We survey industrial sites, and we write and test our own driving and mapping software for that work. We need a car-like, four-wheel research rover that carries a laptop and instruments, so that we can try new software in halls, yards and on short grass before it goes to a customer. Our workshop assembles and repairs its own field equipment with hand tools. It should be able to reach the drive and the battery without stripping the vehicle.

The laptop measures 274 x 181 x 26 mm, weighs 1.3 kg and runs on its own battery. The inertial unit is 49 x 42 x 35 mm, with two M3 holes 56 mm apart. The satellite receiver is 36 x 86 x 14 mm. The laptop must be able to command speed and steering, and read the distance travelled. A person with a hand-held button must be able to stop the drive, whatever the laptop commands.

The rover works in dry weather, among dust and grit. It travels in a case in the back of a van, and one person lifts it.

| Need | Target or limit |
|---|---|
| Number | 3 a year |
| Load on top | 1.7 kg, laptop and instruments |
| Supply | 7.2 V, 90 W average, 0.3 h a charge |
| Speed on level ground | 3 m/s |
| Slope | 20 degrees for 15 s |
| Clearance under the axles | 40 mm |
| Uneven ground | one wheel on a 50 mm block, the other three still touching |
| Turning | full circle within 2.2 m |
| Size, ready to drive | 600 x 420 x 360 mm |
| Mass, with load | 9 kg |
| Rough handling | 100 N by hand, against the front end, off centre, or down on the edge of the load platform |
| Cost | aim of 6,000 euros a rover for parts and outside work, without the laptop; no tooling to write off |

**Design reasoning**

**What the ground and the slope ask**

1. *Pull.* I budget 8 kg with the load. On 20 degrees that needs 8 x 9.81 x sin 20 = 27 N. Rolling at 5% adds 4 N, so the wheels must push with 31 N.

2. *Wheel size.* A differential with a 57 mm ring gear needs a housing of 34 mm radius. A 140 mm tyre would leave 70 - 34 = 36 mm below it, which fails the 40 mm. A 160 mm tyre leaves 46 mm.

**Keeping four wheels on the ground**

3. *Solid axles, not independent arms.* With independent arms the differential hangs on the frame. It would sink 40 mm at full bump and leave 6 mm. A solid axle keeps its 46 mm. Four links of 125 mm locate each axle; the upper pair converges and holds it sideways.

4. *Springs.* The axle moves 40 mm up and 11 mm down. An upright shock with that stroke would barely fit between axle and deck at full bump. Rockers with arms of 50 and 24 mm reduce it to 21 mm, and the 100 mm shocks lie nearly level under the deck.

5. *Roll.* Springs alone give about 6 N m/rad an axle. The drive's reaction of 1.6 N m would then lean the deck by 1.6/12 rad, or 8 degrees, and upset the inertial unit. A torsion bar waisted to 5 mm adds 21 N m/rad an axle, and the lean falls to 1.6/54 rad, under 2 degrees.

**Speed and pull from 7.2 V**

6. *Two motors.* The slope takes 0.09 N m at the motor shafts. One 540 motor would run at three times its rated 0.03 N m; two run at one and a half times, which is bearable for seconds. The speed controller limits the pair to 36 A, and to 14 A after 20 s.

7. *Ratio.* At rated torque a motor turns at about 13,600 rpm. 3 m/s is 358 rpm at the wheel, so the ratio may not exceed 38. I take 56:14, 52:18 and 38:13, together 33.8. One gear for the first 11.6:1 would have 162 teeth and be 130 mm across, in a frame 64 mm wide; hence two stages.

8. *Both axles driven from one gearbox.* Each propeller shaft has two universal joints and a sliding sleeve. Either axle may take all the torque, so each shaft is sized for it.

| Axis | Needs | Has |
|---|---|---|
| Motor, each | 0.045 N m on the slope | 0.077 N m at the limit |
| Gearbox output | 0.94 N m | 1.6 N m; its 6 mm journals see 99 MPa, and their flatted ends about 150, at the 4.2 N m of a stall with the limit failed |
| Axle pinion | 1.6 N m if one axle pulls alone | bearings loaded with 440 and 240 N, so the one behind the teeth is a larger 626 |
| Steering | an estimated 1.1 N m standing still, to be tested | 2 N m peak, 0.65 N m rated |

**Turning without losing the distance count**

9. *Steered front wheels, not skid steering.* Skidding tyres would spoil the distance count. The layshaft encoder gives 0.9 mm a count: 503 mm round the tyre, over 8.44 turns and 64 counts. But no differential joins the two axles, and at full lock the front one travels 12% further, so tyres slip there too. The software must correct the count by the steering angle; how well is to be tested.

10. *Rear wheels locked.* The servo turns the outer wheel 25 degrees and the inner one 28. That suffices, so the rear axle is the same axle with fixed rods, and a second servo is saved. The servo's horn sits on a 4 mm shoulder screw, whose lower end runs in a foot of the servo's shelf. The foot takes about half of the rods' pull off the servo's output.

**Frame, deck and knocks**

11. *Frame.* Two 3 mm aluminium plates stand 64 mm apart on nine cross members. The gearbox and battery tray fit between them. The motors leave through a side window on their own plate, and dowels restore the gear mesh.

12. *Deck.* 6 mm acrylic, 330 x 452 mm, on four aluminium angles. A metal deck would shield the stop receiver under it. Rubber washers keep the countersunk screws from crushing the acrylic.

13. *Bumpers.* Each has two 8 mm aluminium bars on nylon stays. The front ones meet a wall before the tyres do.

**Power, stopping and leads**

14. A six-cell, 4.2 Ah pack feeds the drive through a 30 A fuse and a cut-off switch, and a 6 V regulator through its own 5 A fuse. The radio stop acts on the speed controller directly, not through the laptop or control board. The laptop commands the control board by USB; the board pulses servo and speed controller and counts the encoder. Its leads to the chassis pass through a window in the deck, and those for supply and steering are tied to a cross member. The servo lead has a loop for the axle's travel.

**Making three a year**

- Gear cases, axle housings, carriers, knuckles, rims, guard and stays: sintered PA12. Moulds would break the cost aim. Bearing seats are milled or reamed afterwards.
- Side plates, motor plate, rockers and roll levers: milled or laser-cut aluminium; the deck: laser-cut acrylic, with drilled holes.
- Drive shafts: turned 42CrMo4; all but the layshaft keep the bar's 7.94 mm at their thickest. Gearbox gears: turned and hobbed.
- Control box and lid: printed clear resin. Laptop riser: laser-cut foam.
- Bought: motors, servo, speed controller, battery, bevel gears, universal joints, ball ends, bearings, tyres, encoder, radio stop.

**Assembly and service**

1. Close the gearbox round its two shafts and fit the propeller sleeves.
2. Lay one side plate flat, stand gearbox, tray, cross members and roll tubes in it, and close with the other plate.
3. Slide in the motors on their plate; add encoder and bumpers.
4. Build each differential and lay it in the lower housing; close the upper one; add carriers, knuckles and steering.
5. Put in the roll bars, slide each axle into its sleeve, then bolt on links, rockers and shocks.
6. Fit wheels, then the deck with its control box; tie the leads, strap down the laptop and slide the battery in from the back.

For service, three screws free the motor plate once the encoder is off. The battery is charged in place.

**Check against the brief**

| Target | Verdict |
|---|---|
| 1.7 kg load | Met: 17 N, on a deck checked below for 100 N; laptop strapped down, instruments fixed to the deck |
| 90 W for 0.3 h | To be tested: 30.2 Wh / 90 W = 0.34 h at the pack's nominal capacity. At 12.5 A it may give less, and a tenth of ageing uses up the margin; if it falls short, a pack of about 5 Ah must replace it |
| 3 m/s | Met by calculation: 3.4 m/s at rated torque |
| 20 degrees, 15 s | Met: about 53 N against 31 N, for 20 s; after that the limit drops and it will not climb this slope |
| 40 mm clearance | 46 mm on unsquashed tyres. Under some 20 N each they may sink 6 mm; to be measured, and they need foam inserts if they sink more |
| 50 mm block | Met by calculation: the twist takes 2.4 N m, and a wheel lifts at about 5 |
| 2.2 m circle | Met by geometry, just under 2.0 m; tyre slip to be tested |
| Size | Met: 540 x 374 x 321 mm |
| 9 kg | Met by estimate, 8 kg; to be weighed |
| Case, lift | One person can lift 8 kg; the case isn't in the model yet, and must be designed round the size above |
| 100 N on the bumper | Met: 100 N x 39 mm gives 88 MPa in the bar at its screw hole, where 6061-T6 yields at 240, and the near stay sees under 10 MPa of PA12's 45 or so |
| 100 N on the deck's edge | Met: 10 to 15 MPa in the acrylic, or 45 if a hole trebles it, against about 70. At a corner one angle may take it all: 100 N x 100 mm gives about 125 MPa at its bolt hole, against a yield of 170. The near shocks go to about their stops |
| Hand-held stop | Provided for level ground, stopping distance to be tested; missed on a slope, where it also needs the brake named below |
| 6,000 euros | Not costed; quotes must be added up before release. No piece needs its own tooling. Printed housings, one axle design for both ends, one knuckle for four corners and bought bevel gears serve it |

Weak spots. I accept only the low frame at full bump and the rear tyres' reach; the rest stays open:

- There is no parking brake in the model yet, so on a slope the rover may creep after a stop. Before release it needs a brake that grips whenever the drive is stopped or without current, and holds the loaded rover on 20 degrees. On the layshaft that takes 27 N x 0.08 m / 8.44 = 0.26 N m, but the encoder sits on one end and the speed controller stands in front of the other. Still to be worked out are the brake's place, how it is released only while the drive may run, and its current, which comes off the battery's narrow margin.
- The cases have no lip seals; the bearings' shields keep out grit, not fine dust or water. They need rubber-sealed bearings, the propeller sleeves gaiters and the motors' vents a dust screen.
- With both axles at full bump, the frame is only 21 mm off the ground.
- The rear tyres stand 11 mm behind the rear bumper and meet a wall first.
- At full lock and full roll together, the tyres clear the lower links by an estimated 1.3 mm; to be tested. If they touch, the steering's range must shrink.
- The roll bar twists 17 degrees at most. If its waist takes all of it, that is about 840 MPa, so it needs a tensile yield above 840 x 1.73 = 1,450 MPa, or else a thinner waist, and its temper must be proved.

design.py (build123d, millimetres) builds the pieces and their assembly, and ends with product, the parts list, where each made piece names the folder of its shop programs. Its other words: bodies: what moves as one, the first standing still; joins: how the copies of a body hold; joints: a tree, each at 0 in the pose drawn; stops: copies that meet at the end of a range; loops: pins that close a linkage; couples: gears, screws, belts and cables; rolls: how it runs on the floor; springs: their two ends; cables: drawn only; order: each copy with the way it comes from, and how far; show: about six seconds of the product at work; along: threaded on before the wire is fixed; carries: the load of its use; yearly: how many are made in a year; spec: the ratings, loads, sizes and flows of such a product; drives: what moves each axis; tools: tool points with their payload. Part 1 of 4:

FILE: design.py
"""Four-wheel research rover: a clear deck with netbook, control board and sensors on a twin-motor, solid-axle truck chassis."""
from collections import defaultdict
from contextlib import contextmanager
from functools import cache
from math import acos, atan2, cos, degrees, hypot, pi, radians, sin, sqrt, tan

from build123d import *

# x runs across, y to the rear, z up. The running gear is laid out for the front half; the rear half is the same, turned about z.

INCH = 25.4

# ---- Wheels
WHEELBASE, TRACK = 340, 276
TYRE_R, LUGS, LUG_SWEEP = 80, 18, 24  # lugs a side; degrees by which a lug trails at the shoulder
TYRE_SECTION = [(0, 75.5), (22, 74.5), (38, 72), (46, 68), (49, 60), (47.5, 50), (42, 43)]  # (across, radius)
TYRE_INSIDE = [(0, 72), (22, 71), (37, 68.5), (43, 65.5), (45.5, 60), (44, 51.5), (36, 44)]
LUG_CREST = [(0.3, 79.9), (13, 79.6), (26, 78.5), (38, 76.4), (47.5, 72.6)]
RIM_R, RIM_HALF, RIM_WALL, RIM_WEB = 39, 42, 2.5, 6
HUB_AF, HUB_L = 12, 9  # the 12 mm wheel hexagon of model cars

# ---- Fastenings. Screws in metal threads are set with threadlocker, except those in the deck, which it would craze.
CLEAR, WIDE, PILOT = 3.2, 3.4, 2.3  # close and wide holes for M3, and those for 2.9 tapping screws
SMALL, MEDIUM, LARGE = (6, 13, 5, 8.2), (6, 19, 6, 10.2), (10, 19, 5, 12.9)  # bearings 686, 626 and 6800: bore, outside, width, inner ring
SHAFT, FLAT, BEARING_W, LIP, LIP_BORE = 6, 2, 5, 1.5, 10.6  # journals; their flats from the axis; the lip behind a bearing
PIN, INSERT_D, INSERT_L = 2.5, 4, 6  # ISO 8752 spring pins and heat-set M3 inserts
WASHER_D, WASHER_T = 9, 0.8  # the large M3 washer, ISO 7093
PRINT_PLAY = 0.25  # a side, where printed faces run or drop together
DOWEL, DOWEL_PRESS, DOWEL_SLIP = 3, 0.03, 0.02  # ISO 2338 pins locate the halves of each housing
BRIGHT_BAR = INCH * 5 / 16  # cross members, bumper bars and shafts keep the bar's diameter
LUG_T, BUSH_D, BUSH_FLANGE, BUSH_LIP = 7, 5, 7, 1  # two flanged bushes meet in each nylon eye, so that its bolt clamps metal only
BALL_D, BALL_W, END_L, END_THREAD = 5.8, 8, 16, 9  # the 5.8 mm ball end of model cars
YOKE_L, YOKE_D, YOKE_HUB, YOKE_SCREW = 17, 12, 6.5, 11  # Hooke's joint, from its centre

# ---- Axle, about its centre; +y points to the middle of the rover
AXLE_Y, AXLE_Z = WHEELBASE / 2, TYRE_R
KINGPIN_X, TUBE_R = 86, 11.5
TUBE_END = KINGPIN_X - YOKE_L + LIP
CROWN = dict(module=1.5, teeth=38, mate=13, face=8, shift=-0.35)
BEVEL_PINION = dict(module=1.5, teeth=13, mate=38, face=8, shift=0.35)
SIDE_GEAR = dict(module=1.25, teeth=18, mate=12, face=4.5, shift=-0.2)
SPIDER = dict(module=1.25, teeth=12, mate=18, face=4.5, shift=0.2)
CASE_D, CASE_BORE, CASE_MOUTH, CASE_FLOOR, CASE_BACK, CASE_PCD = 38, 28, 11.8, 10.6, 15, 33
CASE_BEARING, SPIDER_PIN, SPIDER_PRESS, SHAFT_START = 18, 4, 0.03, 4.5
PINION_BEARINGS = (32, 41)  # a 626 behind the teeth, then a 686; one axle taking the whole peak torque loads them with 440 and 240 N
PINION_SHIM, CASE_SHIM, CASE_FLOAT = 0.5, 0.2, 0.05  # DIN 988 rings, changed to set the pinion's depth and the backlash
CASE_LIP = CASE_BEARING + CASE_SHIM + BEARING_W + CASE_FLOAT
PINION_JOINT = PINION_BEARINGS[1] + BEARING_W + YOKE_L
HOUSING_SCREWS = [(s * x, y) for x, y in ((31, -15), (26, 14), (14.5, 37)) for s in (-1, 1)]
HOUSING_DOWELS, HOUSING_DOWEL_L = [(-39, -14), (39, -14)], 8
HOUSING_FLANGE, HOUSING_BOSS = 5, 9.5  # under the screws' heads, and round their threads
CARRIER_R, CARRIER_START, CARRIER_SCREW_X = 14.5, 54, 58.5
KNUCKLE_H, KINGPIN_D, KINGPIN_L = 18, 4, 6
CARRIER_H = KNUCKLE_H + KINGPIN_L - PRINT_PLAY
STUB_COLLAR = 1.5  # inboard of the bearings, it keeps the wheel on
HUB_BEARINGS = (YOKE_L + STUB_COLLAR, YOKE_L + STUB_COLLAR + 13)  # from the kingpin
HUB_X = HUB_BEARINGS[1] + BEARING_W
HUB_PIN = 5  # from the hub's inner end
ARM_TIP, ARM_T = (-10, -35), 6  # steering arm, from the kingpin
ARM_KNEE = (33, -25)  # inside the rim the arm widens to the whole length of the bearing boss
ARM_STOP = (-12, -22.5)  # its inner edge meets the carrier at 27 degrees, and keeps the outer tyre off the guard
LOWER_BALL, UPPER_BALL, PUSH_BALL = (48, 20, -14), ((LUG_T + BALL_W) / 2, 0, 42), (56, 12, 24)  # links and pushrod
GUARD_ARM_X, GUARD_ARM_T, PAD_Z, FOOT_T, FOOT_SCREWS = 42.5, 7, 22, 11, (-6, -15)
GUARD_FOOT, GUARD_H, GUARD_LEAN, GUARD_T = (-79, 10), 57, 9, 3
GUARD_HALF = GUARD_ARM_X + GUARD_ARM_T / 2 + GUARD_T
GUARD_BOLT_X, GUARD_BOLT_UP, FLANGE_T = 24, 7.5, 4
CHEEK_SCREWS = [(-77, 53), (-71, 18), (-57, 30)]

# ---- Steering, with a standard servo
SERVO_CL = 40.4  # case length
SERVO_W = 20  # case width
SERVO_EARS = 54.5  # length over the ears
SERVO_ET = 2.5  # ear thickness
SERVO_HX = 49.5  # pitch of the ear holes along the case
SERVO_HY = 10  # pitch of the ear holes across the case; 0 if one hole an ear
SERVO_HOLE = 4.4  # ear hole
SERVO_UP = 10  # case top above the ears' underside
SERVO_DOWN = 26.7  # case bottom below the ears' underside
SERVO_AX = 10.1  # output's axis from the nearer end of the case
SERVO_BOSS = 13  # collar round the output, diameter
SERVO_BH = 1.6  # collar's height
SERVO_GEAR = 10  # second round cover beside the collar, diameter
SERVO_SPLINE = 5.9  # output spline's outer diameter
SERVO_TEETH = 25  # spline teeth
SERVO_SH = 3.8  # spline's height above the collar
SERVO_SCREW = 3  # horn screw's thread
SERVO_WIRE = 1.3  # width of one wire in the flat lead
SERVO_Y, SERVO_Z, SHELF_T, SERVO_MID = -63, 34, 7.5, SERVO_AX - SERVO_CL / 2
SERVO_HOLES = [(SERVO_MID + i * SERVO_HX / 2, j * SERVO_HY / 2) for i in (-1, 1) for j in (-1, 1)]
HORN_R, HORN_SPREAD, STEER_RANGE = 24, 42, 45  # at full lock the inner wheel turns 28 degrees, the outer 25
SPLINE_END, HORN_Z = SERVO_Z - SERVO_UP - SERVO_BH - SERVO_SH, 5
STEADY_L, STEADY_THREAD, STEADY_T = 30, 4, 4  # a shoulder screw carries the saver between the servo's output and a foot of the shelf
STEADY_FOOT, STEADY_HOLE = SPLINE_END - STEADY_L + PRINT_PLAY, KINGPIN_D + 0.03
HORN_HOLE = (HORN_R * sin(radians(HORN_SPREAD)), HORN_R * cos(radians(HORN_SPREAD)))

# ---- Gearbox
FIRST = dict(module=0.8, small=14, large=56, shift=0.3)
SECOND = dict(module=1, small=18, large=52, shift=0)
BACKLASH = 0.07
OUTPUT_Z, MOTOR_X = 92, 19
LAY_Z = OUTPUT_Z + SECOND["module"] * (SECOND["small"] + SECOND["large"]) / 2
MOTOR_Z = LAY_Z + sqrt((FIRST["module"] * (FIRST["small"] + FIRST["large"]) / 2) ** 2 - MOTOR_X ** 2)
GEARBOX_LOW, GEARBOX_TOP, GEARBOX_WALL, GEARBOX_BEARING = 61, 166, 3, 11
GEARBOX_HALF = GEARBOX_BEARING + BEARING_W + LIP
OUTPUT_JOINT = GEARBOX_BEARING + BEARING_W + YOKE_L
GEARBOX_SCREWS = [(s * x, z) for s in (-1, 1) for x, z in ((26, 67), (27, 161))]
GEARBOX_MOUNTS, MOUNT_BOSS = [(s * 9, z) for s in (-1, 1) for z in (75, 112)], (7.5, 9)  # their bosses: deep, high
GEARBOX_FLOAT = 0.1  # behind each bearing
GEARBOX_DOWELS, GEARBOX_DOWEL_L, GEARBOX_DOWEL_IN = [(s * 27.5, 133) for s in (-1, 1)], 26, 6  # through both halves and the motor plate: they fix every centre distance
MOTOR_PLATE_SCREWS, MOTOR_PLATE_LOW = [(0, 161), (-26, 122), (26, 122)], 117
ENCODER_D, ENCODER_L, ENCODER_SHAFT, ENCODER_HUB, ENCODER_SCREW, ENCODER_EAR = 16, 9, 4, (7, 6), 11, 5.5  # on the layshaft's rear end
MOTOR_D, MOTOR_L, MOTOR_BOSS, MOTOR_SHAFT, MOTOR_FLAT, MOTOR_SCREW = 35.8, 50, 13, 3.175, 1.35, 12.5  # the 540 can motor
GEAR_SEAT, GEAR_HUB = 8, 16
LAY_TEETH, SPUR_TEETH, OUTPUT_TEETH, OUTPUT_HUB_END = (-10, 0), (5, 10.3), (-9, -1), 6  # along y
SPUR_PIN_Y, OUTPUT_PIN_Y = 2.6, 2.8
PINION_Y, PINION_TEETH_L, PINION_L, PINION_HUB = 4.5, 6, 11, 9.4
PROP_AF, PROP_STUB_L, PROP_SLIDER_L, PROP_PIN = 5, 9, 25, 5  # two flats: the slider enters only with the two joints in phase
SLEEVE_D, SLEEVE_L, SLEEVE_MOUTH = 12, 34, 9.6
SPIGOT_L = YOKE_L - YOKE_HUB - 0.5

# ---- Frame and suspension
FRAME_IN, SHEET = 32, 3.04
FRAME_OUT = FRAME_IN + SHEET
EDGE_BREAK = 0.3  # round the side plates' outline and windows, on both faces
FRAME_OUTLINE = [(-212, 191), (-212, 228), (-176, 262), (161, 262), (161, 191), (138, 189), (119, 173), (100, 122), (62, 93), (36, 61), (-36, 61), (-62, 93), (-100, 122), (-119, 173), (-140, 191)]
MOTOR_WINDOW = [(17, 116), (37, 116), (37, 128), (86, 128), (90.5, 132.5), (90.5, 167), (17, 167)]  # the motors come out through it, on their plate
FRAME_WINDOWS = [MOTOR_WINDOW, [(17, 82), (38, 82), (50, 97), (17, 97)], [(17, 187), (112, 187), (86, 244), (17, 244)]]  # alike at both ends
NOSE_WINDOW = [(-194, 213), (-108, 213), (-98, 244), (-168, 244)]
PANEL_HOLE, PANEL_Z, UPPER_PANEL_Z = 12.2, 218, 241  # cut-off switch and main fuse; charging socket and regulator fuse
TAP_DEPTH, CROSS_SPIGOT, TOMMY_HOLE = 13, (4.5, 2.5), 2.5  # spigots locate the cross members in the plates; a rod through the cross hole holds them
LINK_L, LINK_D, LOWER_Z, UPPER_Z, LOWER_SPACER = 125, 5, 70, 112, 3
LOWER_X, UPPER_X = FRAME_OUT + LOWER_SPACER + BALL_W / 2, FRAME_IN - BALL_W / 2
LOWER_Y = AXLE_Y - LOWER_BALL[1] - sqrt(LINK_L ** 2 - (LOWER_BALL[0] - LOWER_X) ** 2 - (AXLE_Z + LOWER_BALL[2] - LOWER_Z) ** 2)
UPPER_Y = AXLE_Y - UPPER_BALL[1] - sqrt(LINK_L ** 2 - (UPPER_BALL[0] - UPPER_X) ** 2 - (AXLE_Z + UPPER_BALL[2] - UPPER_Z) ** 2)
SHOCK_SPACER, PUSH_SPACER, SHOCK_TOP, SHOCK_L, SHOCK_SLOPE = 6, 2, (55, 255), 100, 17
BUMP, DROOP = 16, 5  # at the shock; the axle moves 40 up and 11 down, and rolls 26 degrees with its tyres 5 clear of the deck angles
SHOCK_X = FRAME_OUT + SHOCK_SPACER + BALL_W / 2
ROCKER_SHORT, ROCKER_LONG, ROCKER_T, ROCKER_BORE = 24, 50, 3.42, 8  # the arms stand square to each other
SHOCK_WAY = (cos(radians(SHOCK_SLOPE)), -sin(radians(SHOCK_SLOPE)))  # (outward from the middle, z)
SHOCK_FOOT = (SHOCK_TOP[0] + SHOCK_L * SHOCK_WAY[0], SHOCK_TOP[1] + SHOCK_L * SHOCK_WAY[1])
ROCKER_PIVOT = (SHOCK_FOOT[0] + ROCKER_SHORT * SHOCK_WAY[1], SHOCK_FOOT[1] - ROCKER_SHORT * SHOCK_WAY[0])
ROCKER_TIP = (ROCKER_PIVOT[0] + ROCKER_LONG * SHOCK_WAY[0], ROCKER_PIVOT[1] + ROCKER_LONG * SHOCK_WAY[1])
POST_FOOT, POST_D, POST_BORE = 2, 6, 3.1  # the rocker's hub is greased, and reaches inward past the shock
ROCKER_X = SHOCK_SPACER + BALL_W  # from the side plate
POST_L = ROCKER_X + ROCKER_T + 0.1
ROLL_BAR, ROLL_D, ROLL_WAIST, ROLL_TAPER, ROLL_AF = (25, 107), 5, 35, 5.5, 7  # a waisted torsion bar with hexagon ends: 21 N m/rad of axle roll
LEVER_L, LEVER_RISE, LEVER_T, LEVER_ENDS, LEVER_X = 118, 9, 6.35, (8, 4.5), 45
ROLL_TWIST = 17  # with one shock on each of its stops
ROLL_HALF, ROLL_CENTRE = LEVER_X + LEVER_T, 2.5
ROLL_TUBE_D, ROLL_TUBE_SPIGOT, ROLL_TUBE_BORE = INCH / 2, 11, 8.1
SPRING_D, SPRING_WIRE, SPRING_COILS, SPRING_FREE, SPRING_SEATS = 18, 2, 7, 57.5, (30, 81.5)
SHOCK_BORE, SHOCK_ROD, SHOCK_THREAD, SEAL_BORE = 10, 3, (12, 0.75), 6.5
SHOCK_BODY, PISTON, SEALS, ROD_TIP = (19, 59.5), (42, 45.5), (52, 56.5), 91  # from the upper eye
SEAL_LEAD, SEAL_LEAD_ANGLE = 1, 20  # the lead-in of ISO 3601-2, over which the rod's O-rings go in, oiled
SHOCK_D, CAP_GROOVE, STUD_RELIEF = 15.6, 10.4, (2.3, 1.1)
BLEED_R, BLEED_D = 3.4, 1.2
TRAY_Z, TRAY_HALF, TRAY_FLOOR, TRAY_H, TRAY_SCREW_Y, TRAY_SCREW_Z = 169, 73, 3, 13, 55, 175.5
BATTERY, BATTERY_BAY, BAND_W, BAND_Y, TRAY_LIP = (46, 135, 24), (48, 140), 20, 35, 1.5  # six-cell stick pack; it slides out at the back, over the lip
PLUG_Y, PLUG_L, REGULATOR_Y = -48, 24, -62  # the battery's plug lies on the pack
BUMPER_Y, BUMPER_L, BAR_Z = (-283, 232), 140, (216, 204)  # front and rear
STAY_T, STAY_NOSE, STAY_REACH, STAY_HOLES_Z, STAY_TUBE = 6, 7, 78, (216, 198), (11, 213)
STAY_X, BAR_HOLE = FRAME_IN - STAY_T / 2, 3.1
TIES_X, TIE_LEAD, CLIP_X = (-19, 10), 3.8, 100  # ties on the front upper cross member, and a clip under the netbook
RADIO, RADIO_AT = (34, 24, 10), (-68, 0)  # the radio stop, under the deck

# ---- Deck and its load
DECK_W, DECK_L, DECK_T, DECK_CORNER, DECK_Y, DECK_Z = 330, 452, 6, 35, -30, 272
WINDOW_W, WINDOW_Y = 68, (-160, 20)
DECK_HOLE, DECK_SINK, DECK_SPARE_HOLES = 4.5, 9.2, [(-9, -250), (-60, 189)]
SOFT_WASHER = 1.6  # squeezed from 2 under the deck's nuts, so that the screws' cones press the acrylic with only 2 MPa
ANGLE_W, ANGLE_H, ANGLE_T, ANGLE_L, ANGLE_SPACER, ANGLE_Y = 50.8, 69.85, 3.175, 50.8, 20, (-186, 128)
ANGLE_X, ANGLE_PITCH, ANGLE_HOLES_Z, DECK_SCREW_X = FRAME_OUT + ANGLE_SPACER, 38, (216, 254), 66
RISER_X, RISER_Y, RISER_T, RISER_RIM = (-68, 131), (-98, 44), 10, 30
NETBOOK, NETBOOK_AT, NETBOOK_TILT, NETBOOK_BASE = (274, 181, 26), (23.5, -35.5, 289), 4, 17
NETBOOK_BLEND, NETBOOK_BATTERY = 22, (3, 206)  # the lid's curve down to the hinge; the battery's middle and length
STRAP_Y, STRAP_W, STRAP_T, HOOK_WIRE, HOOK_RISE = (-89, 30), 18, 1.2, 2.2, 9
HOOK_HEEL, HOOK_TOE = 13, 16  # how far a hook reaches over and under the deck
BOX, BOX_AT, BOX_CORNER, BOX_WALL, BOX_SEAM = (126, 84, 23), (3, -209), 10, 1.6, 15
LID_BEAD, LID_STEP, LID_TAB = (1, 2.5), (5, 0.5), (3, 10)  # bead at the seam: out, high; step in the top: in, deep; thumb tab: x, width
BOARD, BOARD_CORNER, BOARD_AT, BOARD_Z = (104, 56, 1.6), 2, (4, -11.5), 4.6  # in the box
BOARD_HOLES = [(x, y) for x in (-47, 44) for y in (-7, 23.5)]
BOX_PORTS = [(-39, 9, 5, 2.2), (-28, 3.5, 3.4, 2), (-10, 16, 7.5, 3.7), (16, 13, 6, 2.6), (34, 3.5, 3.4, 2), (46, 16, 7.5, 3.7)]  # x, width, height, middle above the board
SOCKETS, SOCKET_Y = {"supply": -35, "servo": -24, "throttle": -12, "link": 3, "encoder": 18.5, "inertial": 33}, 18.8  # keyed, at the board's back edge: x
HEADERS, HEADER_Y = [(-37, 9), (-9, 9), (22, 7)], 11.5  # double pin rows: x of the first pin, pins a row; wire-wrapped, or for IDC sockets, 12.5 high under the lid's 15.2
BOX_LEADS = [(-4, 20), (22, 6), (44, 8)]  # notches in the back wall: x, width
IMU, IMU_AT, IMU_EARS, IMU_FACET = (49, 42, 30), (120, -235), 28, 4
GPS, GPS_AT, PLUG_AT = (36, 86, 14), (-130, 126), (-127, 52)
PLUG_TURN, NETBOOK_SOCKETS, LINK_SOCKET = 22, (-18, 2), 2
USB_SHELL, USB_Z = (12, 4.5), 11  # USB type A, and its height in the netbook

BOTTOM = (Align.CENTER, Align.CENTER, Align.MIN)
CUT = Mode.SUBTRACT
X, Y, Z = Vector(1, 0, 0), Vector(0, 1, 0), Vector(0, 0, 1)


# ================================================================ Features
def along(at, way, x_dir=None):
    """The place whose z axis points along way."""
    return Location(Plane(origin=at, z_dir=way, x_dir=x_dir))


def peg(d, at, way, length, mode=Mode.ADD):
    """A round boss or hole."""
    with Locations(along(at, way)):
        Cylinder(d / 2, length, align=BOTTOM, mode=mode)


def seat(d, at, way, length, relief=0):
    """A bearing's seat, with a lead-in at its mouth, and a relief where a reamer stops short of its floor."""
    with Locations(along(at, way)):
        Cylinder(d / 2, length, align=BOTTOM, mode=CUT)
        Cone(d / 2 + 0.4, d / 2, 0.4, align=BOTTOM, mode=CUT)
    if relief:
        peg(d + 0.6, Vector(at) + way * length, -way, relief, CUT)


def bush_seats(face, way):
    """The bore of a nylon eye, with room for the flanges of its two bushes."""
    peg(BUSH_D, face, way, LUG_T, CUT)
    for at, inward in ((face, way), (face + way * LUG_T, -way)):
        peg(BUSH_FLANGE + 0.3, at, inward, BUSH_LIP, CUT)


def block(xs, ys, zs, mode=Mode.ADD):
    with Locations((min(xs), min(ys), min(zs))):
        Box(*(abs(b - a) for a, b in (xs, ys, zs)), align=Align.MIN, mode=mode)


def outline(points, plane=Plane.XY, corner=0, grow=0):
    """A polygon as a sketch, with rounded corners or grown all round."""
    area = sum(a[0] * b[1] - b[0] * a[1] for a, b in zip(points, [*points[1:], points[0]]))
    with BuildSketch(plane) as sketch:
        Polygon(*(points if area > 0 else points[::-1]), align=None)
        if corner:
            fillet(sketch.vertices(), corner)
        if grow:
            offset(amount=grow)
    return sketch.sketch


def turn(outer, bore=0, mode=Mode.ADD):
    """Revolves (radius, z) points about z; they close on the axis, on a plain bore, or on a list of points inside."""
    inner = bore if isinstance(bore, list) else [(bore / 2, outer[0][1]), (bore / 2, outer[-1][1])]
    revolve(outline([*outer, *inner[::-1]], Plane.XZ), Axis.Z, mode=mode)


def stepped(start, steps, edge=0.3):
    """The (radius, z) outline of a turned piece from its (diameter, end) steps, with both ends chamfered."""
    points, z = [], start
    for d, end in steps:
        points += [(d / 2, z), (d / 2, end)]
        z = end
    (r0, z0), (r1, z1) = points[0], points[-1]
    return [(r0 - edge, z0), (r0, z0 + edge), *points[1:-1], (r1, z1 - edge), (r1 - edge, z1)]


def hexagon(across, z0, z1, mode=Mode.ADD, rotation=30):
    with BuildSketch(Plane.XY.offset(z0)) as sketch:
        RegularPolygon(across / 2, 6, major_radius=False, rotation=rotation)
    extrude(sketch.sketch, z1 - z0, mode=mode)


def flat(z0, z1, at=FLAT):
    """A flat on the +x side of a shaft."""
    block((at, at + 2), (-4, 4), (z0, z1), CUT)


def involute(base, radius):
    angle = acos(min(base / radius, 1))
    return tan(angle) - angle


def half_tooth(module, pitch_r, shift, backlash, radius):
    """Half the angle that a 20 degree involute tooth takes at a radius."""
    base = pitch_r * cos(radians(20))
    thickness = module * (pi / 2 + 2 * shift * tan(radians(20))) - backlash
    return thickness / (2 * pitch_r) + involute(base, pitch_r) - involute(base, radius)


def tip_radius(module, teeth, shift):
    return module * (teeth / 2 + 1 + shift)


def spur_teeth(module, teeth, shift, z0, z1):
    """Cuts the gaps of a spur gear into its blank; a tooth stands on +x."""
    pitch_r, tip = module * teeth / 2, tip_radius(module, teeth, shift)
    root = tip - 2.25 * module
    radii = [root + (tip + 0.05 - root) * k / 5 for k in range(6)]
    gaps = [pi / teeth - half_tooth(module, pitch_r, shift, BACKLASH, r) for r in radii]
    flank = [(r * cos(a), r * sin(a)) for r, a in zip(radii, gaps)]
    other = [(x, -y) for x, y in flank]
    with BuildSketch() as gap:
        with BuildLine():
            Spline(*flank)
            Polyline(flank[-1], (tip + module, 0), other[-1])
            Spline(*other)
            ThreePointArc(other[0], (root, 0), flank[0])
        make_face()
    with BuildSketch(Plane.XY.offset(z0)) as ring:
        with PolarLocations(0, teeth, start_angle=180 / teeth):
            add(gap.sketch)
    extrude(ring.sketch, z1 - z0, mode=CUT)


def bevel_rim(module, teeth, mate, face, shift):
    """A bevel gear's blank from under its toe, over the tips, to under its heel, as (radius, z) from the apex."""
    cone, r, h = atan2(teeth, mate), module * teeth / 2, module * mate / 2
    toe = 1 - face / hypot(r, h)
    low, tip = [(r + u * cos(cone), h - u * sin(cone)) for u in (module * (shift - 1.4), module * (shift + 0.9))]
    return [(low[0] * toe, low[1] * toe), (tip[0] * toe, tip[1] * toe), tip, low]


def bevel_teeth(module, teeth, mate, face, shift):
    """Cuts the gaps of a straight bevel gear; a tooth stands on +x."""
    cone, r, h = atan2(teeth, mate), module * teeth / 2, module * mate / 2
    back_r, flank = r / cos(cone), []
    for k in range(6):
        radius = back_r + module * (shift - 1.2 + 2.3 * k / 5)
        angle = pi * module / (2 * back_r) - half_tooth(module, back_r, shift, 0.12, radius)
        u = radius * cos(angle) - back_r
        flank.append(Vector(r + u * cos(cone), radius * sin(angle), h - u * sin(cone)))
    ends = []
    for size in (0.94 - face / hypot(r, h), 1.06):
        one, other = [[Vector(p.X, side * p.Y, p.Z) * size for p in flank] for side in (1, -1)]
        ends.append(Wire([Edge.make_spline(one), Edge.make_line(one[-1], other[-1]), Edge.make_spline(other[::-1]), Edge.make_line(other[0], one[0])]))
    with PolarLocations(0, teeth, start_angle=180 / teeth):
        add(Solid.make_loft(ends, ruled=True), mode=CUT)


# ================================================================ Standard parts
@cache
def make_button_screw(length):
    with BuildPart() as screw:
        with BuildSketch(Plane.XZ):
            with BuildLine():
                Polyline((1.3, 1.65), (0, 1.65), (0, -length), (1.15, -length), (1.5, 0.35 - length), (1.5, 0), (2.85, 0), (2.85, 0.3))
                RadiusArc((2.85, 0.3), (1.3, 1.65), -3.2)
            make_face()
        revolve(axis=Axis.Z)
        hexagon(2, 0.6, 1.7, CUT)
    return screw.part


@cache
def make_tapping_screw(length):
    with BuildPart() as screw:
        turn([(0.3, -length), (1.45, 2.3 - length), (1.45, 0), (2.75, 0), (2.75, 1.3), (1.8, 2.4)])
        for sides in ((2.8, 0.7), (0.7, 2.8)):
            with Locations((0, 0, 1.1)):
                Box(*sides, 2, align=BOTTOM, mode=CUT)
    return screw.part


@cache
def make_cap_screw(d, length):
    head, key = {2: (3.8, 1.5), 3: (5.5, 2.5)}[d]
    with BuildPart() as screw:
        turn(stepped(-length, [(d, 0), (head, d)], 0.2))
        hexagon(key, 0.45 * d, d, CUT)
    return screw.part


@cache
def make_deck_screw():
    with BuildPart() as screw:
        turn([(1.6, -16), (2, -15.6), (2, -2.48), (4.48, 0)])
        hexagon(2.5, -1.8, 0, CUT)
    return screw.part


@cache
def make_set_screw(length):
    with BuildPart() as screw:
        turn([(1.15, -length), (1.5, 0.35 - length), (1.5, 0)])
        hexagon(1.5, -1.2, 0, CUT)
    return screw.part


@cache
def make_shoulder_screw(length, thread):
    with BuildPart() as screw:
        turn(stepped(-thread, [(3, -1), (2.2, 0), (KINGPIN_D, length), (7, length + 3)]))
        hexagon(2, length + 1.5, length + 3, CUT)
    return screw.part


@cache
def make_locknut(d):
    across, thread, high = {3: (5.5, 2.4, 4), 4: (7, 3.2, 5)}[d]
    with BuildPart() as nut:
        hexagon(across, 0, thread)
        turn([(across * 0.47, thread), (across * 0.4, high)])
        peg(d, (0, 0, 0), Z, high, CUT)
    return nut.part


@cache
def make_sleeve(bore, outside, length):
    """A washer or plain spacer."""
    with BuildPart() as sleeve:
        Cylinder(outside / 2, length, align=BOTTOM)
        peg(bore, (0, 0, 0), Z, length, CUT)
    return sleeve.part


@cache
def make_insert():
    with BuildPart() as insert:
        turn([(INSERT_D / 2, -INSERT_L), (INSERT_D / 2, 0)], 3)
    return insert.part


@cache
def make_pin(d, length):
    with BuildPart() as pin:
        turn(stepped(0, [(d, length)], d / 10))
    return pin.part


@cache
def make_spring_pin(length):
    with BuildPart() as pin:
        turn([(PIN / 2 - 0.25, 0), (PIN / 2, 0.5), (PIN / 2, length - 0.5), (PIN / 2 - 0.25, length)], PIN - 1)
        block((-0.15, 0.15), (-PIN, 0), (0, length), CUT)
    return pin.part


@cache
def make_nut():
    with BuildPart() as nut:
        hexagon(5.5, 0, 2.4)
        peg(3, (0, 0, 0), Z, 2.4, CUT)
    return nut.part


@cache
def make_threaded_rod(length):
    with BuildPart() as rod:
        turn(stepped(-length, [(3, 0)]))
    return rod.part


@cache
def make_o_ring(bore, cord):
    with BuildPart() as ring:
        Torus((bore + cord) / 2, cord / 2)
    return ring.part


@cache
def make_inner_ring(size):
    bore, _, width, race = size
    with BuildPart() as ring:
        turn([(race / 2, 0), (race / 2, width)], [(bore / 2 + 0.2, 0), (bore / 2, 0.2), (bore / 2, width - 0.2), (bore / 2 + 0.2, width)])
    return ring.part


@cache
def make_outer_ring(size):
    """With its balls and shields, which lie below the faces."""
    _, outside, width, race = size
    shield, inside = outside / 2 - 1, race / 2 + 0.05
    with BuildPart() as ring:
        turn([(outside / 2, 0), (outside / 2, width)], [(shield, 0), (shield, 0.3), (inside, 0.3), (inside, width - 0.3), (shield, width - 0.3), (shield, width)])
    return ring.part


# ================================================================ Bought units
@cache
def make_ball_socket():
    """The eye's axis is x, the tapped shank points along z."""
    with BuildPart() as socket:
        peg(9, (-1.6, 0, 0), X, 3.2)
        turn([(1.5, 3.6), (3, 7), (3, END_L)])
        revolve(outline([(-1.7, 0), (-1.7, 3.5), (-1, 2.75), (1, 2.75), (1.7, 3.5), (1.7, 0)]), Axis.X, mode=CUT)
        Sphere(BALL_D / 2 + 0.03, rotation=(0, 90, 0), mode=CUT)
        peg(3, (0, 0, END_L), -Z, END_THREAD, CUT)
    return socket.part


@cache
def make_ball():
    with BuildPart() as ball:
        Sphere(BALL_D / 2)
        turn([(2.5, -BALL_W / 2), (2.5, -3.5), (1.85, -2.7), (1.85, 2.7), (2.5, 3.5), (2.5, BALL_W / 2)])
        peg(3.05, (0, 0, -BALL_W / 2), Z, BALL_W, CUT)
    return ball.part


@cache
def make_yoke():
    """The hub points along z, with the flat of its bore and its set screw on +x; the pin's axis is y."""
    with BuildPart() as yoke:
        turn([(YOKE_D / 2, -3), (YOKE_D / 2, YOKE_L - 2), (4, YOKE_L - 2), (4, YOKE_L)], SHAFT)
        with BuildSketch(Plane.XZ):
            Circle(2.4)
            Rectangle(4.8, YOKE_HUB, align=(Align.CENTER, Align.MIN))
            with Locations((0, YOKE_HUB)):
                Rectangle(YOKE_D + 1, YOKE_L, align=(Align.CENTER, Align.MIN))
        extrude(amount=YOKE_D, both=True, mode=Mode.INTERSECT)
        block((FLAT + 0.02, SHAFT / 2 + 0.5), (-3, 3), (YOKE_HUB, YOKE_HUB + 8))
        block((-7, 7), (-3.9, 3.9), (-4, YOKE_HUB), CUT)
        peg(2.85, (0, -7, 0), Y, 14, CUT)
        peg(3, (0, 0, YOKE_SCREW), X, 7, CUT)
    return yoke.part


@cache
def make_cross():
    with BuildPart() as cross:
        for way in (X, Y):
            peg(4.2, way * -3.85, way, 7.7)
            peg(2.8, way * -5.7, way, 11.4)
        Box(4.6, 4.6, 4.6)
    return cross.part


@cache
def make_ring_gear():
    """It closes the differential case and carries its second bearing."""
    rim = bevel_rim(**CROWN)
    with BuildPart() as gear:
        turn([(CASE_BORE / 2 - 0.03, CASE_FLOOR), (CASE_BORE / 2 - 0.03, CASE_MOUTH), (CASE_D / 2 + 0.5, CASE_MOUTH), *rim, (rim[-1][0] - 1, CASE_BACK),
              (6, CASE_BACK), (6, CASE_BEARING), (LARGE[0] / 2, CASE_BEARING), (LARGE[0] / 2, CASE_BEARING + BEARING_W)], SHAFT + 0.1)
        bevel_teeth(**CROWN)
        with Locations((0, 0, CASE_BACK)), PolarLocations(CASE_PCD / 2, 4, start_angle=45):
            Hole(1.1)
    return gear.part


@cache
def make_bevel_pinion():
    rim, end = bevel_rim(**BEVEL_PINION), PINION_JOINT - YOKE_HUB - 0.5
    with BuildPart() as gear:
        turn([*rim, (rim[-1][0] - 1, 30.2), (4, 30.2), (4, PINION_BEARINGS[0] - PINION_SHIM), (SHAFT / 2, PINION_BEARINGS[0] - PINION_SHIM), (SHAFT / 2, end)])
        bevel_teeth(**BEVEL_PINION)
        block((-4, 4), (-FLAT, -4), (end - 8, end), CUT)
    return gear.part


@cache
def make_side_gear():
    rim = bevel_rim(**SIDE_GEAR)
    with BuildPart() as gear:
        turn([*rim, (rim[-1][0] - 1, CASE_FLOOR - 0.1)])
        bevel_teeth(**SIDE_GEAR)
        with BuildSketch():
            Circle(SHAFT / 2 + 0.02)
            with Locations((FLAT + 0.02, 0)):
                Rectangle(2, SHAFT, align=(Align.MIN, Align.CENTER), mode=CUT)
        extrude(amount=CASE_FLOOR, mode=CUT)
    return gear.part


@cache
def make_spider_gear():
    with BuildPart() as gear:
        turn([*bevel_rim(**SPIDER), (3.5, 13.45)], SPIDER_PIN + 0.06)
        bevel_teeth(**SPIDER)
    return gear.part


@cache
def make_motor():
    with BuildPart() as motor:
        turn([(MOTOR_BOSS / 2, -MOTOR_L - 3), (MOTOR_BOSS / 2, -MOTOR_L), (MOTOR_D / 2 - 0.5, -MOTOR_L), (MOTOR_D / 2 - 0.5, 7 - MOTOR_L), (MOTOR_D / 2, 7 - MOTOR_L),
              (MOTOR_D / 2, -0.9), (MOTOR_D / 2 - 0.9, 0), (MOTOR_BOSS / 2, 0), (MOTOR_BOSS / 2, 4.5)])
        peg(MOTOR_SHAFT + 0.04, (0, 0, -5.5), Z, 10, CUT)
        for side in (-1, 1):
            peg(3, (side * MOTOR_SCREW, 0, 0), -Z, 4, CUT)
            block((side * 11.6, side * 12), (-1.8, 1.8), (-MOTOR_L - 6, -MOTOR_L))  # terminal
            block((-6, 6), (side * 16, side * 19), (-18, -6), CUT)  # cooling window
    return motor.part


@cache
def make_motor_shaft():
    with BuildPart() as shaft:
        turn(stepped(-5.4, [(MOTOR_SHAFT, 13)], 0.2))
        flat(5.5, 13, MOTOR_FLAT)
    return shaft.part


def make_servo_case():
    mid = SERVO_AX - SERVO_CL / 2
    with BuildPart() as case:
        with Locations((mid, 0, (SERVO_UP - SERVO_DOWN) / 2)):
            Box(SERVO_CL, SERVO_W, SERVO_UP + SERVO_DOWN)
        fillet(case.edges().filter_by(Axis.Z), SERVO_W * 0.05)
        for z in (SERVO_UP - 0.28 * (SERVO_UP + SERVO_DOWN) * 0.5, 0.25 * SERVO_UP - 0.75 * SERVO_DOWN):  # seams between lid, middle and floor
            with BuildSketch(Plane.XY.offset(z)):
                with Locations((mid, 0)):
                    Rectangle(SERVO_CL + 1, SERVO_W + 1)
                    Rectangle(SERVO_CL - 0.5, SERVO_W - 0.5, mode=Mode.SUBTRACT)
            extrude(amount=0.25, mode=Mode.SUBTRACT)
        with BuildSketch():
            with Locations((mid, 0)):
                RectangleRounded(SERVO_EARS, SERVO_W, SERVO_W * 0.08)
                with Locations(*[(x, y) for x in (-SERVO_HX / 2, SERVO_HX / 2) for y in (-SERVO_HY / 2, SERVO_HY / 2)]):
                    Circle(SERVO_HOLE / 2, mode=Mode.SUBTRACT)
        extrude(amount=SERVO_ET)
        with Locations((0, 0, SERVO_UP + SERVO_BH / 2)):
            Cylinder(SERVO_BOSS / 2, SERVO_BH)
        with Locations((-SERVO_BOSS / 2 - SERVO_GEAR * 0.15, 0, SERVO_UP + SERVO_BH / 2)):
            Cylinder(SERVO_GEAR / 2, SERVO_BH)
        with Locations((0, 0, SERVO_UP + SERVO_BH)):
            Hole(SERVO_SPLINE / 2 + 0.2, 2)
        with Locations((SERVO_AX, 0, 4 - SERVO_DOWN)):
            Box(3, 3 * SERVO_WIRE + 0.6, SERVO_WIRE + 0.6, mode=Mode.SUBTRACT)  # where the lead comes out
    return case.part


def make_servo_output():
    low, top = SERVO_UP + SERVO_BH - 2, SERVO_UP + SERVO_BH + SERVO_SH
    with BuildPart() as output:
        with Locations((0, 0, (low + top) / 2)):
            Cylinder(SERVO_SPLINE / 2, top - low)
        with Locations((0, 0, top - SERVO_SH / 2 + 0.2)):
            with PolarLocations(SERVO_SPLINE / 2, SERVO_TEETH):
                Box(0.1 * SERVO_SPLINE, 1.3 * SERVO_SPLINE / SERVO_TEETH, SERVO_SH - 0.4, mode=Mode.SUBTRACT)  # between the teeth
        with Locations((0, 0, top)):
            Hole(SERVO_SCREW / 2, SERVO_SH + 1)
    return output.part


def horn_plate(y, grow=3.8, z=0):
    return outline([(0, y), *[(side * HORN_HOLE[0], y + HORN_HOLE[1]) for side in (-1, 1)]], Plane.XY.offset(z), grow=grow)


@cache
def make_servo_saver():
    """Spline cup, C-spring and a horn with two tapped holes, on a sleeve; z = 0 is the horn's middle."""
    low, cup = STEADY_FOOT + STEADY_T + PRINT_PLAY - HORN_Z, SPLINE_END - HORN_Z
    with BuildPart() as saver:
        extrude(horn_plate(0), ARM_T / 2, both=True)
        turn([(4.7, low), (4.7, 10), (8, 10), (8, 15), (5.5, 15), (5.5, cup + 3.3)])
        peg(5.94, (0, 0, cup), Z, 4, CUT)
        peg(KINGPIN_D + 0.04, (0, 0, low), Z, cup - low, CUT)
        for side in (-1, 1):
            peg(3, (side * HORN_HOLE[0], HORN_HOLE[1], -3), Z, 6, CUT)
    return saver.part


@cache
def make_tyre():
    """Hollow, with staggered chevron lugs; its axis is x."""
    with BuildPart() as tyre:
        with BuildSketch():
            with BuildLine():
                for section in (TYRE_SECTION, TYRE_INSIDE):
                    Spline(*[(-x, r) for x, r in section[:0:-1]], *section)
                for side in (-1, 1):
                    Polyline(*[(side * x, r) for x, r in (TYRE_SECTION[-1], (RIM_HALF, RIM_R), (TYRE_INSIDE[-1][0], RIM_R), TYRE_INSIDE[-1])])
            make_face()
            with Locations((0, TYRE_R - 3)):
                Rectangle(1.6, 6)  # centre rib
        revolve(axis=Axis.X)
        for side in (-1, 1):
            sections = []
            for (x, crest), (_, inside) in zip(LUG_CREST, [(0, 73.5), (0, 73.2), (0, 72), (0, 69.8), (0, 61)]):
                trail = -LUG_SWEEP * (x / LUG_CREST[-1][0]) ** 0.9
                foot = 3.2 + 0.3 * (crest - inside)
                corners = [(-foot, inside), (foot, inside), (2.9, crest), (-2.9, crest)]
                sections.append(Wire.make_polygon([(side * x, y, z) for y, z in corners]).rotate(Axis.X, trail))
            lug = Solid.make_loft(sections)
            add([lug.rotate(Axis.X, (k + 0.25 * side) * 360 / LUGS + 4) for k in range(LUGS)])
    return tyre.part


@cache
def make_battery():
    with BuildPart() as pack:
        with BuildSketch(Plane.XZ), Locations((0, BATTERY[2] / 2)):
            RectangleRounded(BATTERY[0], BATTERY[2], 10)
        extrude(amount=BATTERY[1] / 2, both=True)
    return pack.part


@cache
def make_battery_band():
    """Round the pack and under the tray's floor."""
    with BuildPart() as band:
        with BuildSketch(Plane.XZ):
            for grow, mode in ((1, Mode.ADD), (0, CUT)):
                with Locations((0, BATTERY[2] + grow)):
                    loop = Rectangle(BATTERY[0] + 2 * grow, BATTERY[2] + TRAY_FLOOR + 2 * grow, align=(Align.CENTER, Align.MAX), mode=Mode.PRIVATE)
                add(loop.faces()[0].fillet_2d(10 + grow, loop.vertices().group_by(Axis.Y)[-1]), mode=mode)
        extrude(amount=BAND_W / 2, both=True)
    return band.part


@cache
def make_speed_controller():
    with BuildPart() as unit:
        Box(36, 44, 16, align=BOTTOM)
        fillet(unit.edges().filter_by(Axis.Z), 3)
        with Locations((0, 0, 16)), GridLocations(4, 1, 7, 1):  # heat sink
            Box(1.6, 28, 9, align=BOTTOM)
    return unit.part


@cache
def make_regulator():
    with BuildPart() as unit:
        Box(42, 17, 8, align=BOTTOM)
        fillet(unit.edges().filter_by(Axis.X), 2)
    return unit.part


@cache
def make_cut_off_switch():
    """The panel's inner face is z = 0."""
    with BuildPart() as switch:
        block((-14, 14), (-8, 8), (-20, 0))
        turn([(6, 0), (6, 10), (1.6, 10), (2.6, 26), (1.5, 27.5)])
        for x in (-9, 9):
            block((x - 0.4, x + 0.4), (-3, 3), (-26, -20))
    return switch.part


@cache
def make_fuse_holder():
    with BuildPart() as holder:
        turn([(2, -26), (2, -20), (8, -20), (8, 0), (6, 0), (6, 9), (5.2, 9), (5.2, 15)])
        block((-14, -7), (-3, 3), (-12.4, -11.6))  # side terminal
    return holder.part


@cache
def make_charging_socket():
    """For a 5.5 x 2.5 barrel plug."""
    with BuildPart() as socket:
        turn([(7.5, -12), (7.5, 0), (6, 0), (6, 8)])
        peg(5.7, (0, 0, 8), -Z, 10, CUT)
        peg(2.5, (0, 0, -2), Z, 8)
        for x in (-4, 4):
            block((x - 0.25, x + 0.25), (-2, 2), (-18, -12))  # terminal
    return socket.part


@cache
def make_radio_stop():
    with BuildPart() as unit:
        Box(*RADIO, align=BOTTOM)
        fillet(unit.edges().filter_by(Axis.Z), 2)
    return unit.part


@cache
def make_encoder():
    with BuildPart() as case:
        with BuildSketch():
            SlotCenterToCenter(2 * ENCODER_SCREW, 5.5)
        extrude(amount=ENCODER_EAR)
        peg(ENCODER_D, (0, 0, 0), Z, ENCODER_L)
        peg(ENCODER_HUB[0] + 0.2, (0, 0, 0), Z, ENCODER_HUB[1] + 1, CUT)
        for side in (-1, 1):
            peg(2.2, (side * ENCODER_SCREW, 0, 0), Z, ENCODER_EAR, CUT)
    return case.part


@cache
def make_encoder_hub():
    """It is pushed onto its shaft."""
    with BuildPart() as hub:
        turn(stepped(0.5, [(ENCODER_HUB[0], ENCODER_HUB[1] + 0.5)]), ENCODER_SHAFT - 0.04)
    return hub.part


@cache
def make_battery_plug():
    """Plug and socket, pushed together."""
    with BuildPart() as plug:
        extrude(outline([(-8, 0), (8, 0), (8, 5), (5, 8), (-8, 8)], Plane.XZ), PLUG_L / 2, both=True)
    return plug.part


@cache
def make_panel_nut():
    with BuildPart() as nut:
        hexagon(15, 0, 2.5)
        peg(12, (0, 0, 0), Z, 3, CUT)
    return nut.part


@cache
def make_netbook_base():
    """z = 0 is its underside, the hinge lies at -y."""
    drop = NETBOOK_AT[2] - DECK_Z - RISER_T
    level = Location((0, 0, 0), (NETBOOK_TILT, 0, 0)) * Location((0, 0, -drop))
    with BuildPart() as base:
        with BuildSketch():
            RectangleRounded(*NETBOOK[:2], 14)
        extrude(amount=NETBOOK_BASE)
        fillet(base.edges().group_by(Axis.Z)[0], 7)
        hinge, (middle, length) = -NETBOOK[1] / 2, NETBOOK_BATTERY
        extrude(outline([(hinge, 8), (hinge, 2), (hinge + 13, -16), (hinge + 50, -16), (hinge + 50, 8)], Plane.YZ.offset(middle)), length / 2, both=True)  # battery
        with Locations((middle, hinge + 1, 8.4)):
            Box(length + 2, 2, 0.8, mode=CUT)
        with Locations(*[(middle + side * (length / 2 + 0.6), hinge, 8) for side in (-1, 1)]):  # seams of the hinges
            Box(0.8, 4, NETBOOK_BASE, align=BOTTOM, mode=CUT)
        for x in (-85, 95):  # feet
            peg(12, (x, NETBOOK[1] / 2 - 24, 0), -Z, 6)
        with Locations(level):
            Box(400, 400, 30, align=(Align.CENTER, Align.CENTER, Align.MAX), mode=CUT)
        for side in (-1, 1):
            with Locations(*[(side * NETBOOK[0] / 2, y, USB_Z) for y in NETBOOK_SOCKETS]):  # USB type A sockets, between their springs
                Box(2 * 9, USB_SHELL[0] + 0.1, USB_SHELL[1] + 0.1, mode=CUT)
        with Locations((-NETBOOK[0] / 2, -50, 11)), GridLocations(1, 4, 1, 7):  # vents
            Box(6, 2, 6, mode=CUT)
    return base.part


@cache
def make_netbook_lid():
    thick = NETBOOK[2] - NETBOOK_BASE
    with BuildPart() as lid:
        with BuildSketch():
            RectangleRounded(NETBOOK[0] - 2, NETBOOK[1] - 2, 13)
        extrude(amount=0.8)  # the gap of the closed lid
        with BuildSketch(Plane.XY.offset(0.8)):
            RectangleRounded(*NETBOOK[:2], 14)
        extrude(amount=thick - 0.8)
        fillet(lid.edges().group_by(Axis.Z)[-1], 7)
        with BuildSketch(Plane.YZ), Locations((NETBOOK_BLEND - NETBOOK[1] / 2, 0)):  # the blend along the hinge
            Rectangle(NETBOOK_BLEND + 1, thick + 1, align=(Align.MAX, Align.MIN))
            Ellipse(NETBOOK_BLEND + 0.5, thick, mode=CUT)
        extrude(amount=NETBOOK[0], both=True, mode=CUT)
    return lid.part


NETBOOK_PLACE = Location(NETBOOK_AT, (-NETBOOK_TILT, 0, 0))


def hook_bar(side, y):
    """The middle of the bar of a strap's hook."""
    return Vector(side * (DECK_W / 2 + 2), y, DECK_Z + HOOK_RISE)


@cache
def make_strap(y):
    """Over the lid from hook to hook, in the netbook's x and z, with a sewn eye at each end."""
    edge, eye = 7, HOOK_WIRE / 2 + 0.4
    bars = [(NETBOOK_PLACE.inverse() * Location(hook_bar(side, y))).position for side in (-1, 1)]
    with BuildPart() as strap:
        with BuildSketch(Plane.XZ):
            for side, bar in zip((-1, 1), bars):
                corner, end = Vector(side * (NETBOOK[0] / 2 - edge), NETBOOK[2] - edge), Vector(bar.X, bar.Z)
                reach, r = end - corner, edge + STRAP_T / 2
                angle = atan2(reach.Y, side * reach.X) + acos(r / reach.length)
                spoke = [Vector(side * cos(a), sin(a)) for a in (pi / 2, (pi / 2 + angle) / 2, angle)]
                with BuildLine():
                    for radius in (edge, edge + STRAP_T):
                        tail = end + spoke[2] * (radius - r)
                        Line((0, corner.Y + radius), corner + spoke[0] * radius)
                        ThreePointArc(*[corner + s * radius for s in spoke])
                        Line(corner + spoke[2] * radius, tail)
                    Line((0, NETBOOK[2]), (0, NETBOOK[2] + STRAP_T))
                    Line(end - spoke[2] * (STRAP_T / 2), tail)
                make_face()
                with Locations(end):
                    Circle(eye + STRAP_T)
        extrude(amount=STRAP_W / 2, both=True)
        level = Y.rotate(Axis.X, NETBOOK_TILT)
        for bar in bars:
            peg(HOOK_WIRE + 0.04, Vector(bar.X, 0, bar.Z) - level * STRAP_W, level, 2 * STRAP_W, CUT)
    return strap.part


@cache
def make_strap_hook():
    """A closed wire loop that grips the deck's edge between its heel and its toe, so that no pull of the strap rolls it off.
    Its bar runs along y through the origin, the deck lies at -x."""
    half, high, low = STRAP_W / 2 + 3.5, -HOOK_RISE + HOOK_WIRE / 2, -HOOK_RISE - DECK_T - HOOK_WIRE / 2
    side = [(0, 0), (-HOOK_HEEL, high + 4), (-HOOK_HEEL, high), (0, high), (0, low), (-HOOK_TOE, low)]
    with BuildPart() as hook:
        with BuildLine() as path:
            FilletPolyline((0, 0, 0), *[(x, half, z) for x, z in side], (-HOOK_TOE, 0, low), radius=2)
        with BuildSketch(Plane.XZ):
            Circle(HOOK_WIRE / 2)
        sweep(path=path.line)
        mirror(about=Plane.XZ)
    return hook.part


@cache
def make_inertial_unit():
    with BuildPart() as unit:
        Box(*IMU, align=BOTTOM)
        fillet(unit.edges().filter_by(Axis.Z), 3)
        chamfer(unit.edges().group_by(Axis.Z)[-1], 1)
        for way in [Vector(i, j, 1).normalized() for i in (-1, 1) for j in (-1, 1)]:  # facets at the top's corners
            peg(20, Vector(IMU[0] / 2 * way.X / way.Z, IMU[1] / 2 * way.Y / way.Z, IMU[2]) - way * IMU_FACET, way, IMU_FACET, CUT)
        extrude(outline([(-IMU_EARS, 0), (-IMU[0] / 2 + 4, 4 - IMU[1] / 2), (IMU[0] / 2 - 4, 4 - IMU[1] / 2), (IMU_EARS, 0), (IMU[0] / 2 - 4, IMU[1] / 2 - 4), (4 - IMU[0] / 2, IMU[1] / 2 - 4)], grow=3.9), 2.5)
        for side in (-1, 1):
            peg(CLEAR, (side * IMU_EARS, 0, 0), Z, 3, CUT)
    return unit.part


@cache
def make_inertial_cap():
    with BuildPart() as cap:
        Box(34, 38, 5, align=BOTTOM)
        fillet(cap.edges().filter_by(Axis.Z), 3)
        fillet(cap.edges().group_by(Axis.Z)[-1], 1.5)
    return cap.part

@cache
def make_satellite_receiver():
    with BuildPart() as unit:
        extrude(outline([(-GPS[0] / 2, GPS[1] / 2), (-GPS[0] / 2, -GPS[1] / 2), (3, -GPS[1] / 2), (3, -32), (GPS[0] / 2, -32), (GPS[0] / 2, GPS[1] / 2)], corner=5), GPS[2])
        fillet(unit.edges().group_by(Axis.Z)[-1], 2.5)
        block((3, 20), (-10, 10), (5, 20), CUT)  # pocket of its folding plug
        block((-20, 3), (8.5, 9.5), (GPS[2] - 1, 20), CUT)
        block((1, 11), (-29, -26), (8, 20), CUT)
    return unit.part


@cache
def make_usb_plug():
    with BuildPart() as plug:
        extrude(outline([(-7.5, -12), (7.5, -12), (7.5, 10), (3, 21), (-3, 21), (-7.5, 10)], corner=1.5), 8)
        with Locations((0, -17.5, 4)):
            Box(USB_SHELL[0], 11, USB_SHELL[1])
    return plug.part


@cache
def make_link_plug():
    """An angled USB plug; its shell points along -x."""
    with BuildPart() as plug:
        block((0, 6), (-7.5, 7.5), (-12, 4))
        fillet(plug.edges().filter_by(Axis.X), 2)
        with Locations((-4.5, 0, 0)):
            Box(9, *USB_SHELL)
    return plug.part


@cache
def make_cable_tie():
    """Round a cross member, which runs along z, and the leads that lie under it at +x."""
    lead = (BRIGHT_BAR + TIE_LEAD) / 2
    with BuildPart() as tie:
        with BuildSketch():
            for grow, mode in ((1, Mode.ADD), (0, CUT)):
                big, small = BRIGHT_BAR / 2 + grow, TIE_LEAD / 2 + grow
                touch = Vector(1, 0).rotate(Axis.Z, degrees(acos((big - small) / lead)))
                other, centre = Vector(touch.X, -touch.Y), Vector(lead, 0)
                with BuildLine():
                    ThreePointArc(touch * big, (-big, 0), other * big)
                    Line(other * big, centre + other * small)
                    ThreePointArc(centre + other * small, (lead + small, 0), centre + touch * small)
                    Line(centre + touch * small, touch * big)
                make_face(mode=mode)
        extrude(amount=1.25, both=True)
        block((-2.5, 2.5), (BRIGHT_BAR / 2 + 0.1, BRIGHT_BAR / 2 + 3.6), (-2.35, 2.35))  # head
    return tie.part


@cache
def make_cable_clip():
    """Its lead runs along x."""
    with BuildPart() as clip:
        Box(10, 7, 5.4, align=BOTTOM)
        peg(3.1, (-5, 0, 2.8), X, 10, CUT)
        block((-5, 5), (-1.1, 1.1), (2.8, 5.4), CUT)
    return clip.part


# ================================================================ Axles
def axle_half(high):
    """What the upper and lower halves share: tubes, differential bowl, pinion snout and screw bosses."""
    with BuildPart() as half:
        revolve(outline([(-TUBE_END, 0), (-TUBE_END, TUBE_R), (-32, TUBE_R), (-25, 15), (-21, 19), (-21, 31.5), (-19, 34), (-4, 34), (6, 26), (19, 24), (26, 14), (32, TUBE_R), (TUBE_END, TUBE_R), (TUBE_END, 0)]), Axis.X, 180)
        revolve(outline([(0, 15), (16, 15), (16, 31), (13.5, 34), (13.5, 40), (10.5, 43), (10.5, PINION_JOINT - YOKE_L + LIP), (0, PINION_JOINT - YOKE_L + LIP)]), -Axis.Y, 180)
        for x, y in HOUSING_SCREWS + HOUSING_DOWELS:
            peg(8, (x, y, 0), Z, high)
            root = (x, y * 0.5) if abs(y) < 20 else (x * 0.5, y)
            with Locations(((x + root[0]) / 2, (y + root[1]) / 2, high / 2)):
                Box(abs(x - root[0]) or 7.9, abs(y - root[1]) or 7.9, high)
    return half.part


# The half seats, which are milled with the split face as datum: (diameter, from, to) along each tube, and along the snout
TUBE_SEATS = [(LARGE[1], CASE_BEARING - 0.3, CASE_LIP), (SMALL[1], TUBE_END - LIP - BEARING_W - PRINT_PLAY, TUBE_END - LIP)]
SNOUT_SEATS = [(MEDIUM[1], PINION_BEARINGS[0] - 1.2, PINION_BEARINGS[0] + MEDIUM[2]), (SMALL[1], PINION_BEARINGS[1], PINION_BEARINGS[1] + BEARING_W + PRINT_PLAY)]


def axle_room():
    """Gear room, bearing seats with their lips, and shaft ways."""
    (large, mouth, _), (small, seat_start, lip) = TUBE_SEATS
    tube = [(mouth, large / 2), (CASE_LIP, large / 2), (CASE_LIP, 8.3), (CASE_BEARING + 7, 8.3), (CASE_BEARING + 9, 5.3),
            (seat_start, 5.3), (seat_start, small / 2), (lip, small / 2), (lip, 5.3), (TUBE_END, 5.3), (TUBE_END, 0)]
    bowl = [(-mouth, 30.5), (-5, 30.5), (2, 22), (mouth, 20.5)]
    revolve(outline([*[(-x, r) for x, r in tube[::-1]], *bowl, *tube]), Axis.X, mode=CUT)
    peg(25.5, (0, 0, 0), Y, SNOUT_SEATS[0][1], CUT)
    peg(LIP_BORE, (0, 0, 0), Y, PINION_JOINT, CUT)
    for d, start, end in SNOUT_SEATS:  # the web between them locates the pinion
        peg(d, (0, start, 0), Y, end - start, CUT)


def lug(ball, way, root, proud=(0, 0), radius=5):
    """An eye for the M3 bolt of a ball, on a root of (y, z) points. It lies along way from the ball.
    proud: how far the near and the far bush stand out, so that the rod beside them can lean as the axle rolls."""
    face = Vector(ball) + way * BALL_W / 2
    extrude(outline([ball[1:], *root], Plane.YZ.offset((face + way * proud[0]).X), grow=radius), LUG_T - sum(proud), dir=way)
    bush_seats(face, way)


LUG_BUSH = stepped(0, [(BUSH_FLANGE, BUSH_LIP), (BUSH_D + 0.06, LUG_T / 2)], 0.2)


@cache
def make_lug_bush():
    with BuildPart() as bush:
        turn(LUG_BUSH, POST_BORE)
    return bush.part


@cache
def make_axle_top():
    with BuildPart() as top:
        add(axle_half(HOUSING_FLANGE))
        lug(UPPER_BALL, -X, [(-9, 22), (9, 22)])
        for side in (-1, 1):
            lug((side * PUSH_BALL[0], *PUSH_BALL[1:]), X * -side, [(-2, 6), (5, 6)], (BUSH_LIP, 0), 4.6)
            extrude(outline([(-2, 2), (-2, PAD_Z), (-21, PAD_Z), (-21, 14), (-10, 2)], Plane.YZ.offset(side * GUARD_ARM_X)), 4.4, both=True)
            for y in FOOT_SCREWS:
                peg(PILOT, (side * GUARD_ARM_X, y, PAD_Z), -Z, 9.5, CUT)
            peg(PILOT, (side * CARRIER_SCREW_X, 0, 0), Z, TUBE_R, CUT)
        axle_room()
        for x, y in HOUSING_SCREWS:
            peg(CLEAR, (x, y, 0), Z, HOUSING_FLANGE, CUT)
            peg(6.4, (x, y, HOUSING_FLANGE), Z, 20, CUT)
        for x, y in HOUSING_DOWELS:
            peg(7, (x, y, 0), Z, HOUSING_DOWEL_L - 1)
            peg(DOWEL + DOWEL_SLIP, (x, y, 0), Z, HOUSING_DOWEL_L / 2, CUT)
    return top.part


@cache
def make_axle_bottom():
    with BuildPart() as bottom:
        add(axle_half(HOUSING_BOSS).mirror(Plane.XY))
        for side in (-1, 1):
            root, face = [(-1, -7), (6, -5.5)], LOWER_BALL[0] - BALL_W / 2
            lug((side * LOWER_BALL[0], *LOWER_BALL[1:]), X * -side, [(17, -21), *root], (0, BUSH_LIP))
            extrude(outline([(9, -13), *root], Plane.YZ.offset(side * face), grow=5), CARRIER_START - 0.5 - face, dir=X * side)  # buttress, in line with the link
            peg(PILOT, (side * CARRIER_SCREW_X, 0, 0), -Z, TUBE_R, CUT)
        axle_room()
        for x, y in HOUSING_SCREWS:  # right through, so that the powder runs out
            peg(PILOT, (x, y, 0), -Z, HOUSING_BOSS, CUT)
        for x, y in HOUSING_DOWELS:
            peg(DOWEL - DOWEL_PRESS, (x, y, 0), -Z, HOUSING_DOWEL_L - 1, CUT)
    return bottom.part


@cache
def make_carrier():
    """The fork that slips over an axle tube; its origin is the kingpin's middle."""
    start, stop, screw = CARRIER_START - KINGPIN_X, TUBE_END - KINGPIN_X, CARRIER_SCREW_X - KINGPIN_X
    with BuildPart() as carrier:
        with BuildSketch(Plane.XY.offset(-CARRIER_H)):
            Circle(6.5)
            Polygon((0, -6.5), (0, 6.5), (-23, 8.5), (-23, -8.5), align=None)
        extrude(amount=2 * CARRIER_H)
        chamfer(carrier.edges().filter_by(Axis.Y).group_by(Axis.X)[0], 7)
        block((stop + 2.5, 10), (-10, 10), (-KNUCKLE_H - PRINT_PLAY, KNUCKLE_H + PRINT_PLAY), CUT)
        peg(2 * CARRIER_R, (start, 0, 0), X, stop + 2.5 - start)
        for side in (-1, 1):
            peg(7, (screw, 0, 0), Z * side, CARRIER_R + 0.5)
        revolve(outline([(start, 0), (start, TUBE_R + 0.7), (start + 0.6, TUBE_R + 0.1), (stop, TUBE_R + 0.1), (stop, 7.5), (0, 7.5), (0, 0)]), Axis.X, mode=CUT)
        peg(CLEAR, (screw, 0, -20), Z, 40, CUT)
        peg(KINGPIN_D + 0.1, (0, 0, -CARRIER_H), Z, 2 * CARRIER_H, CUT)
    return carrier.part
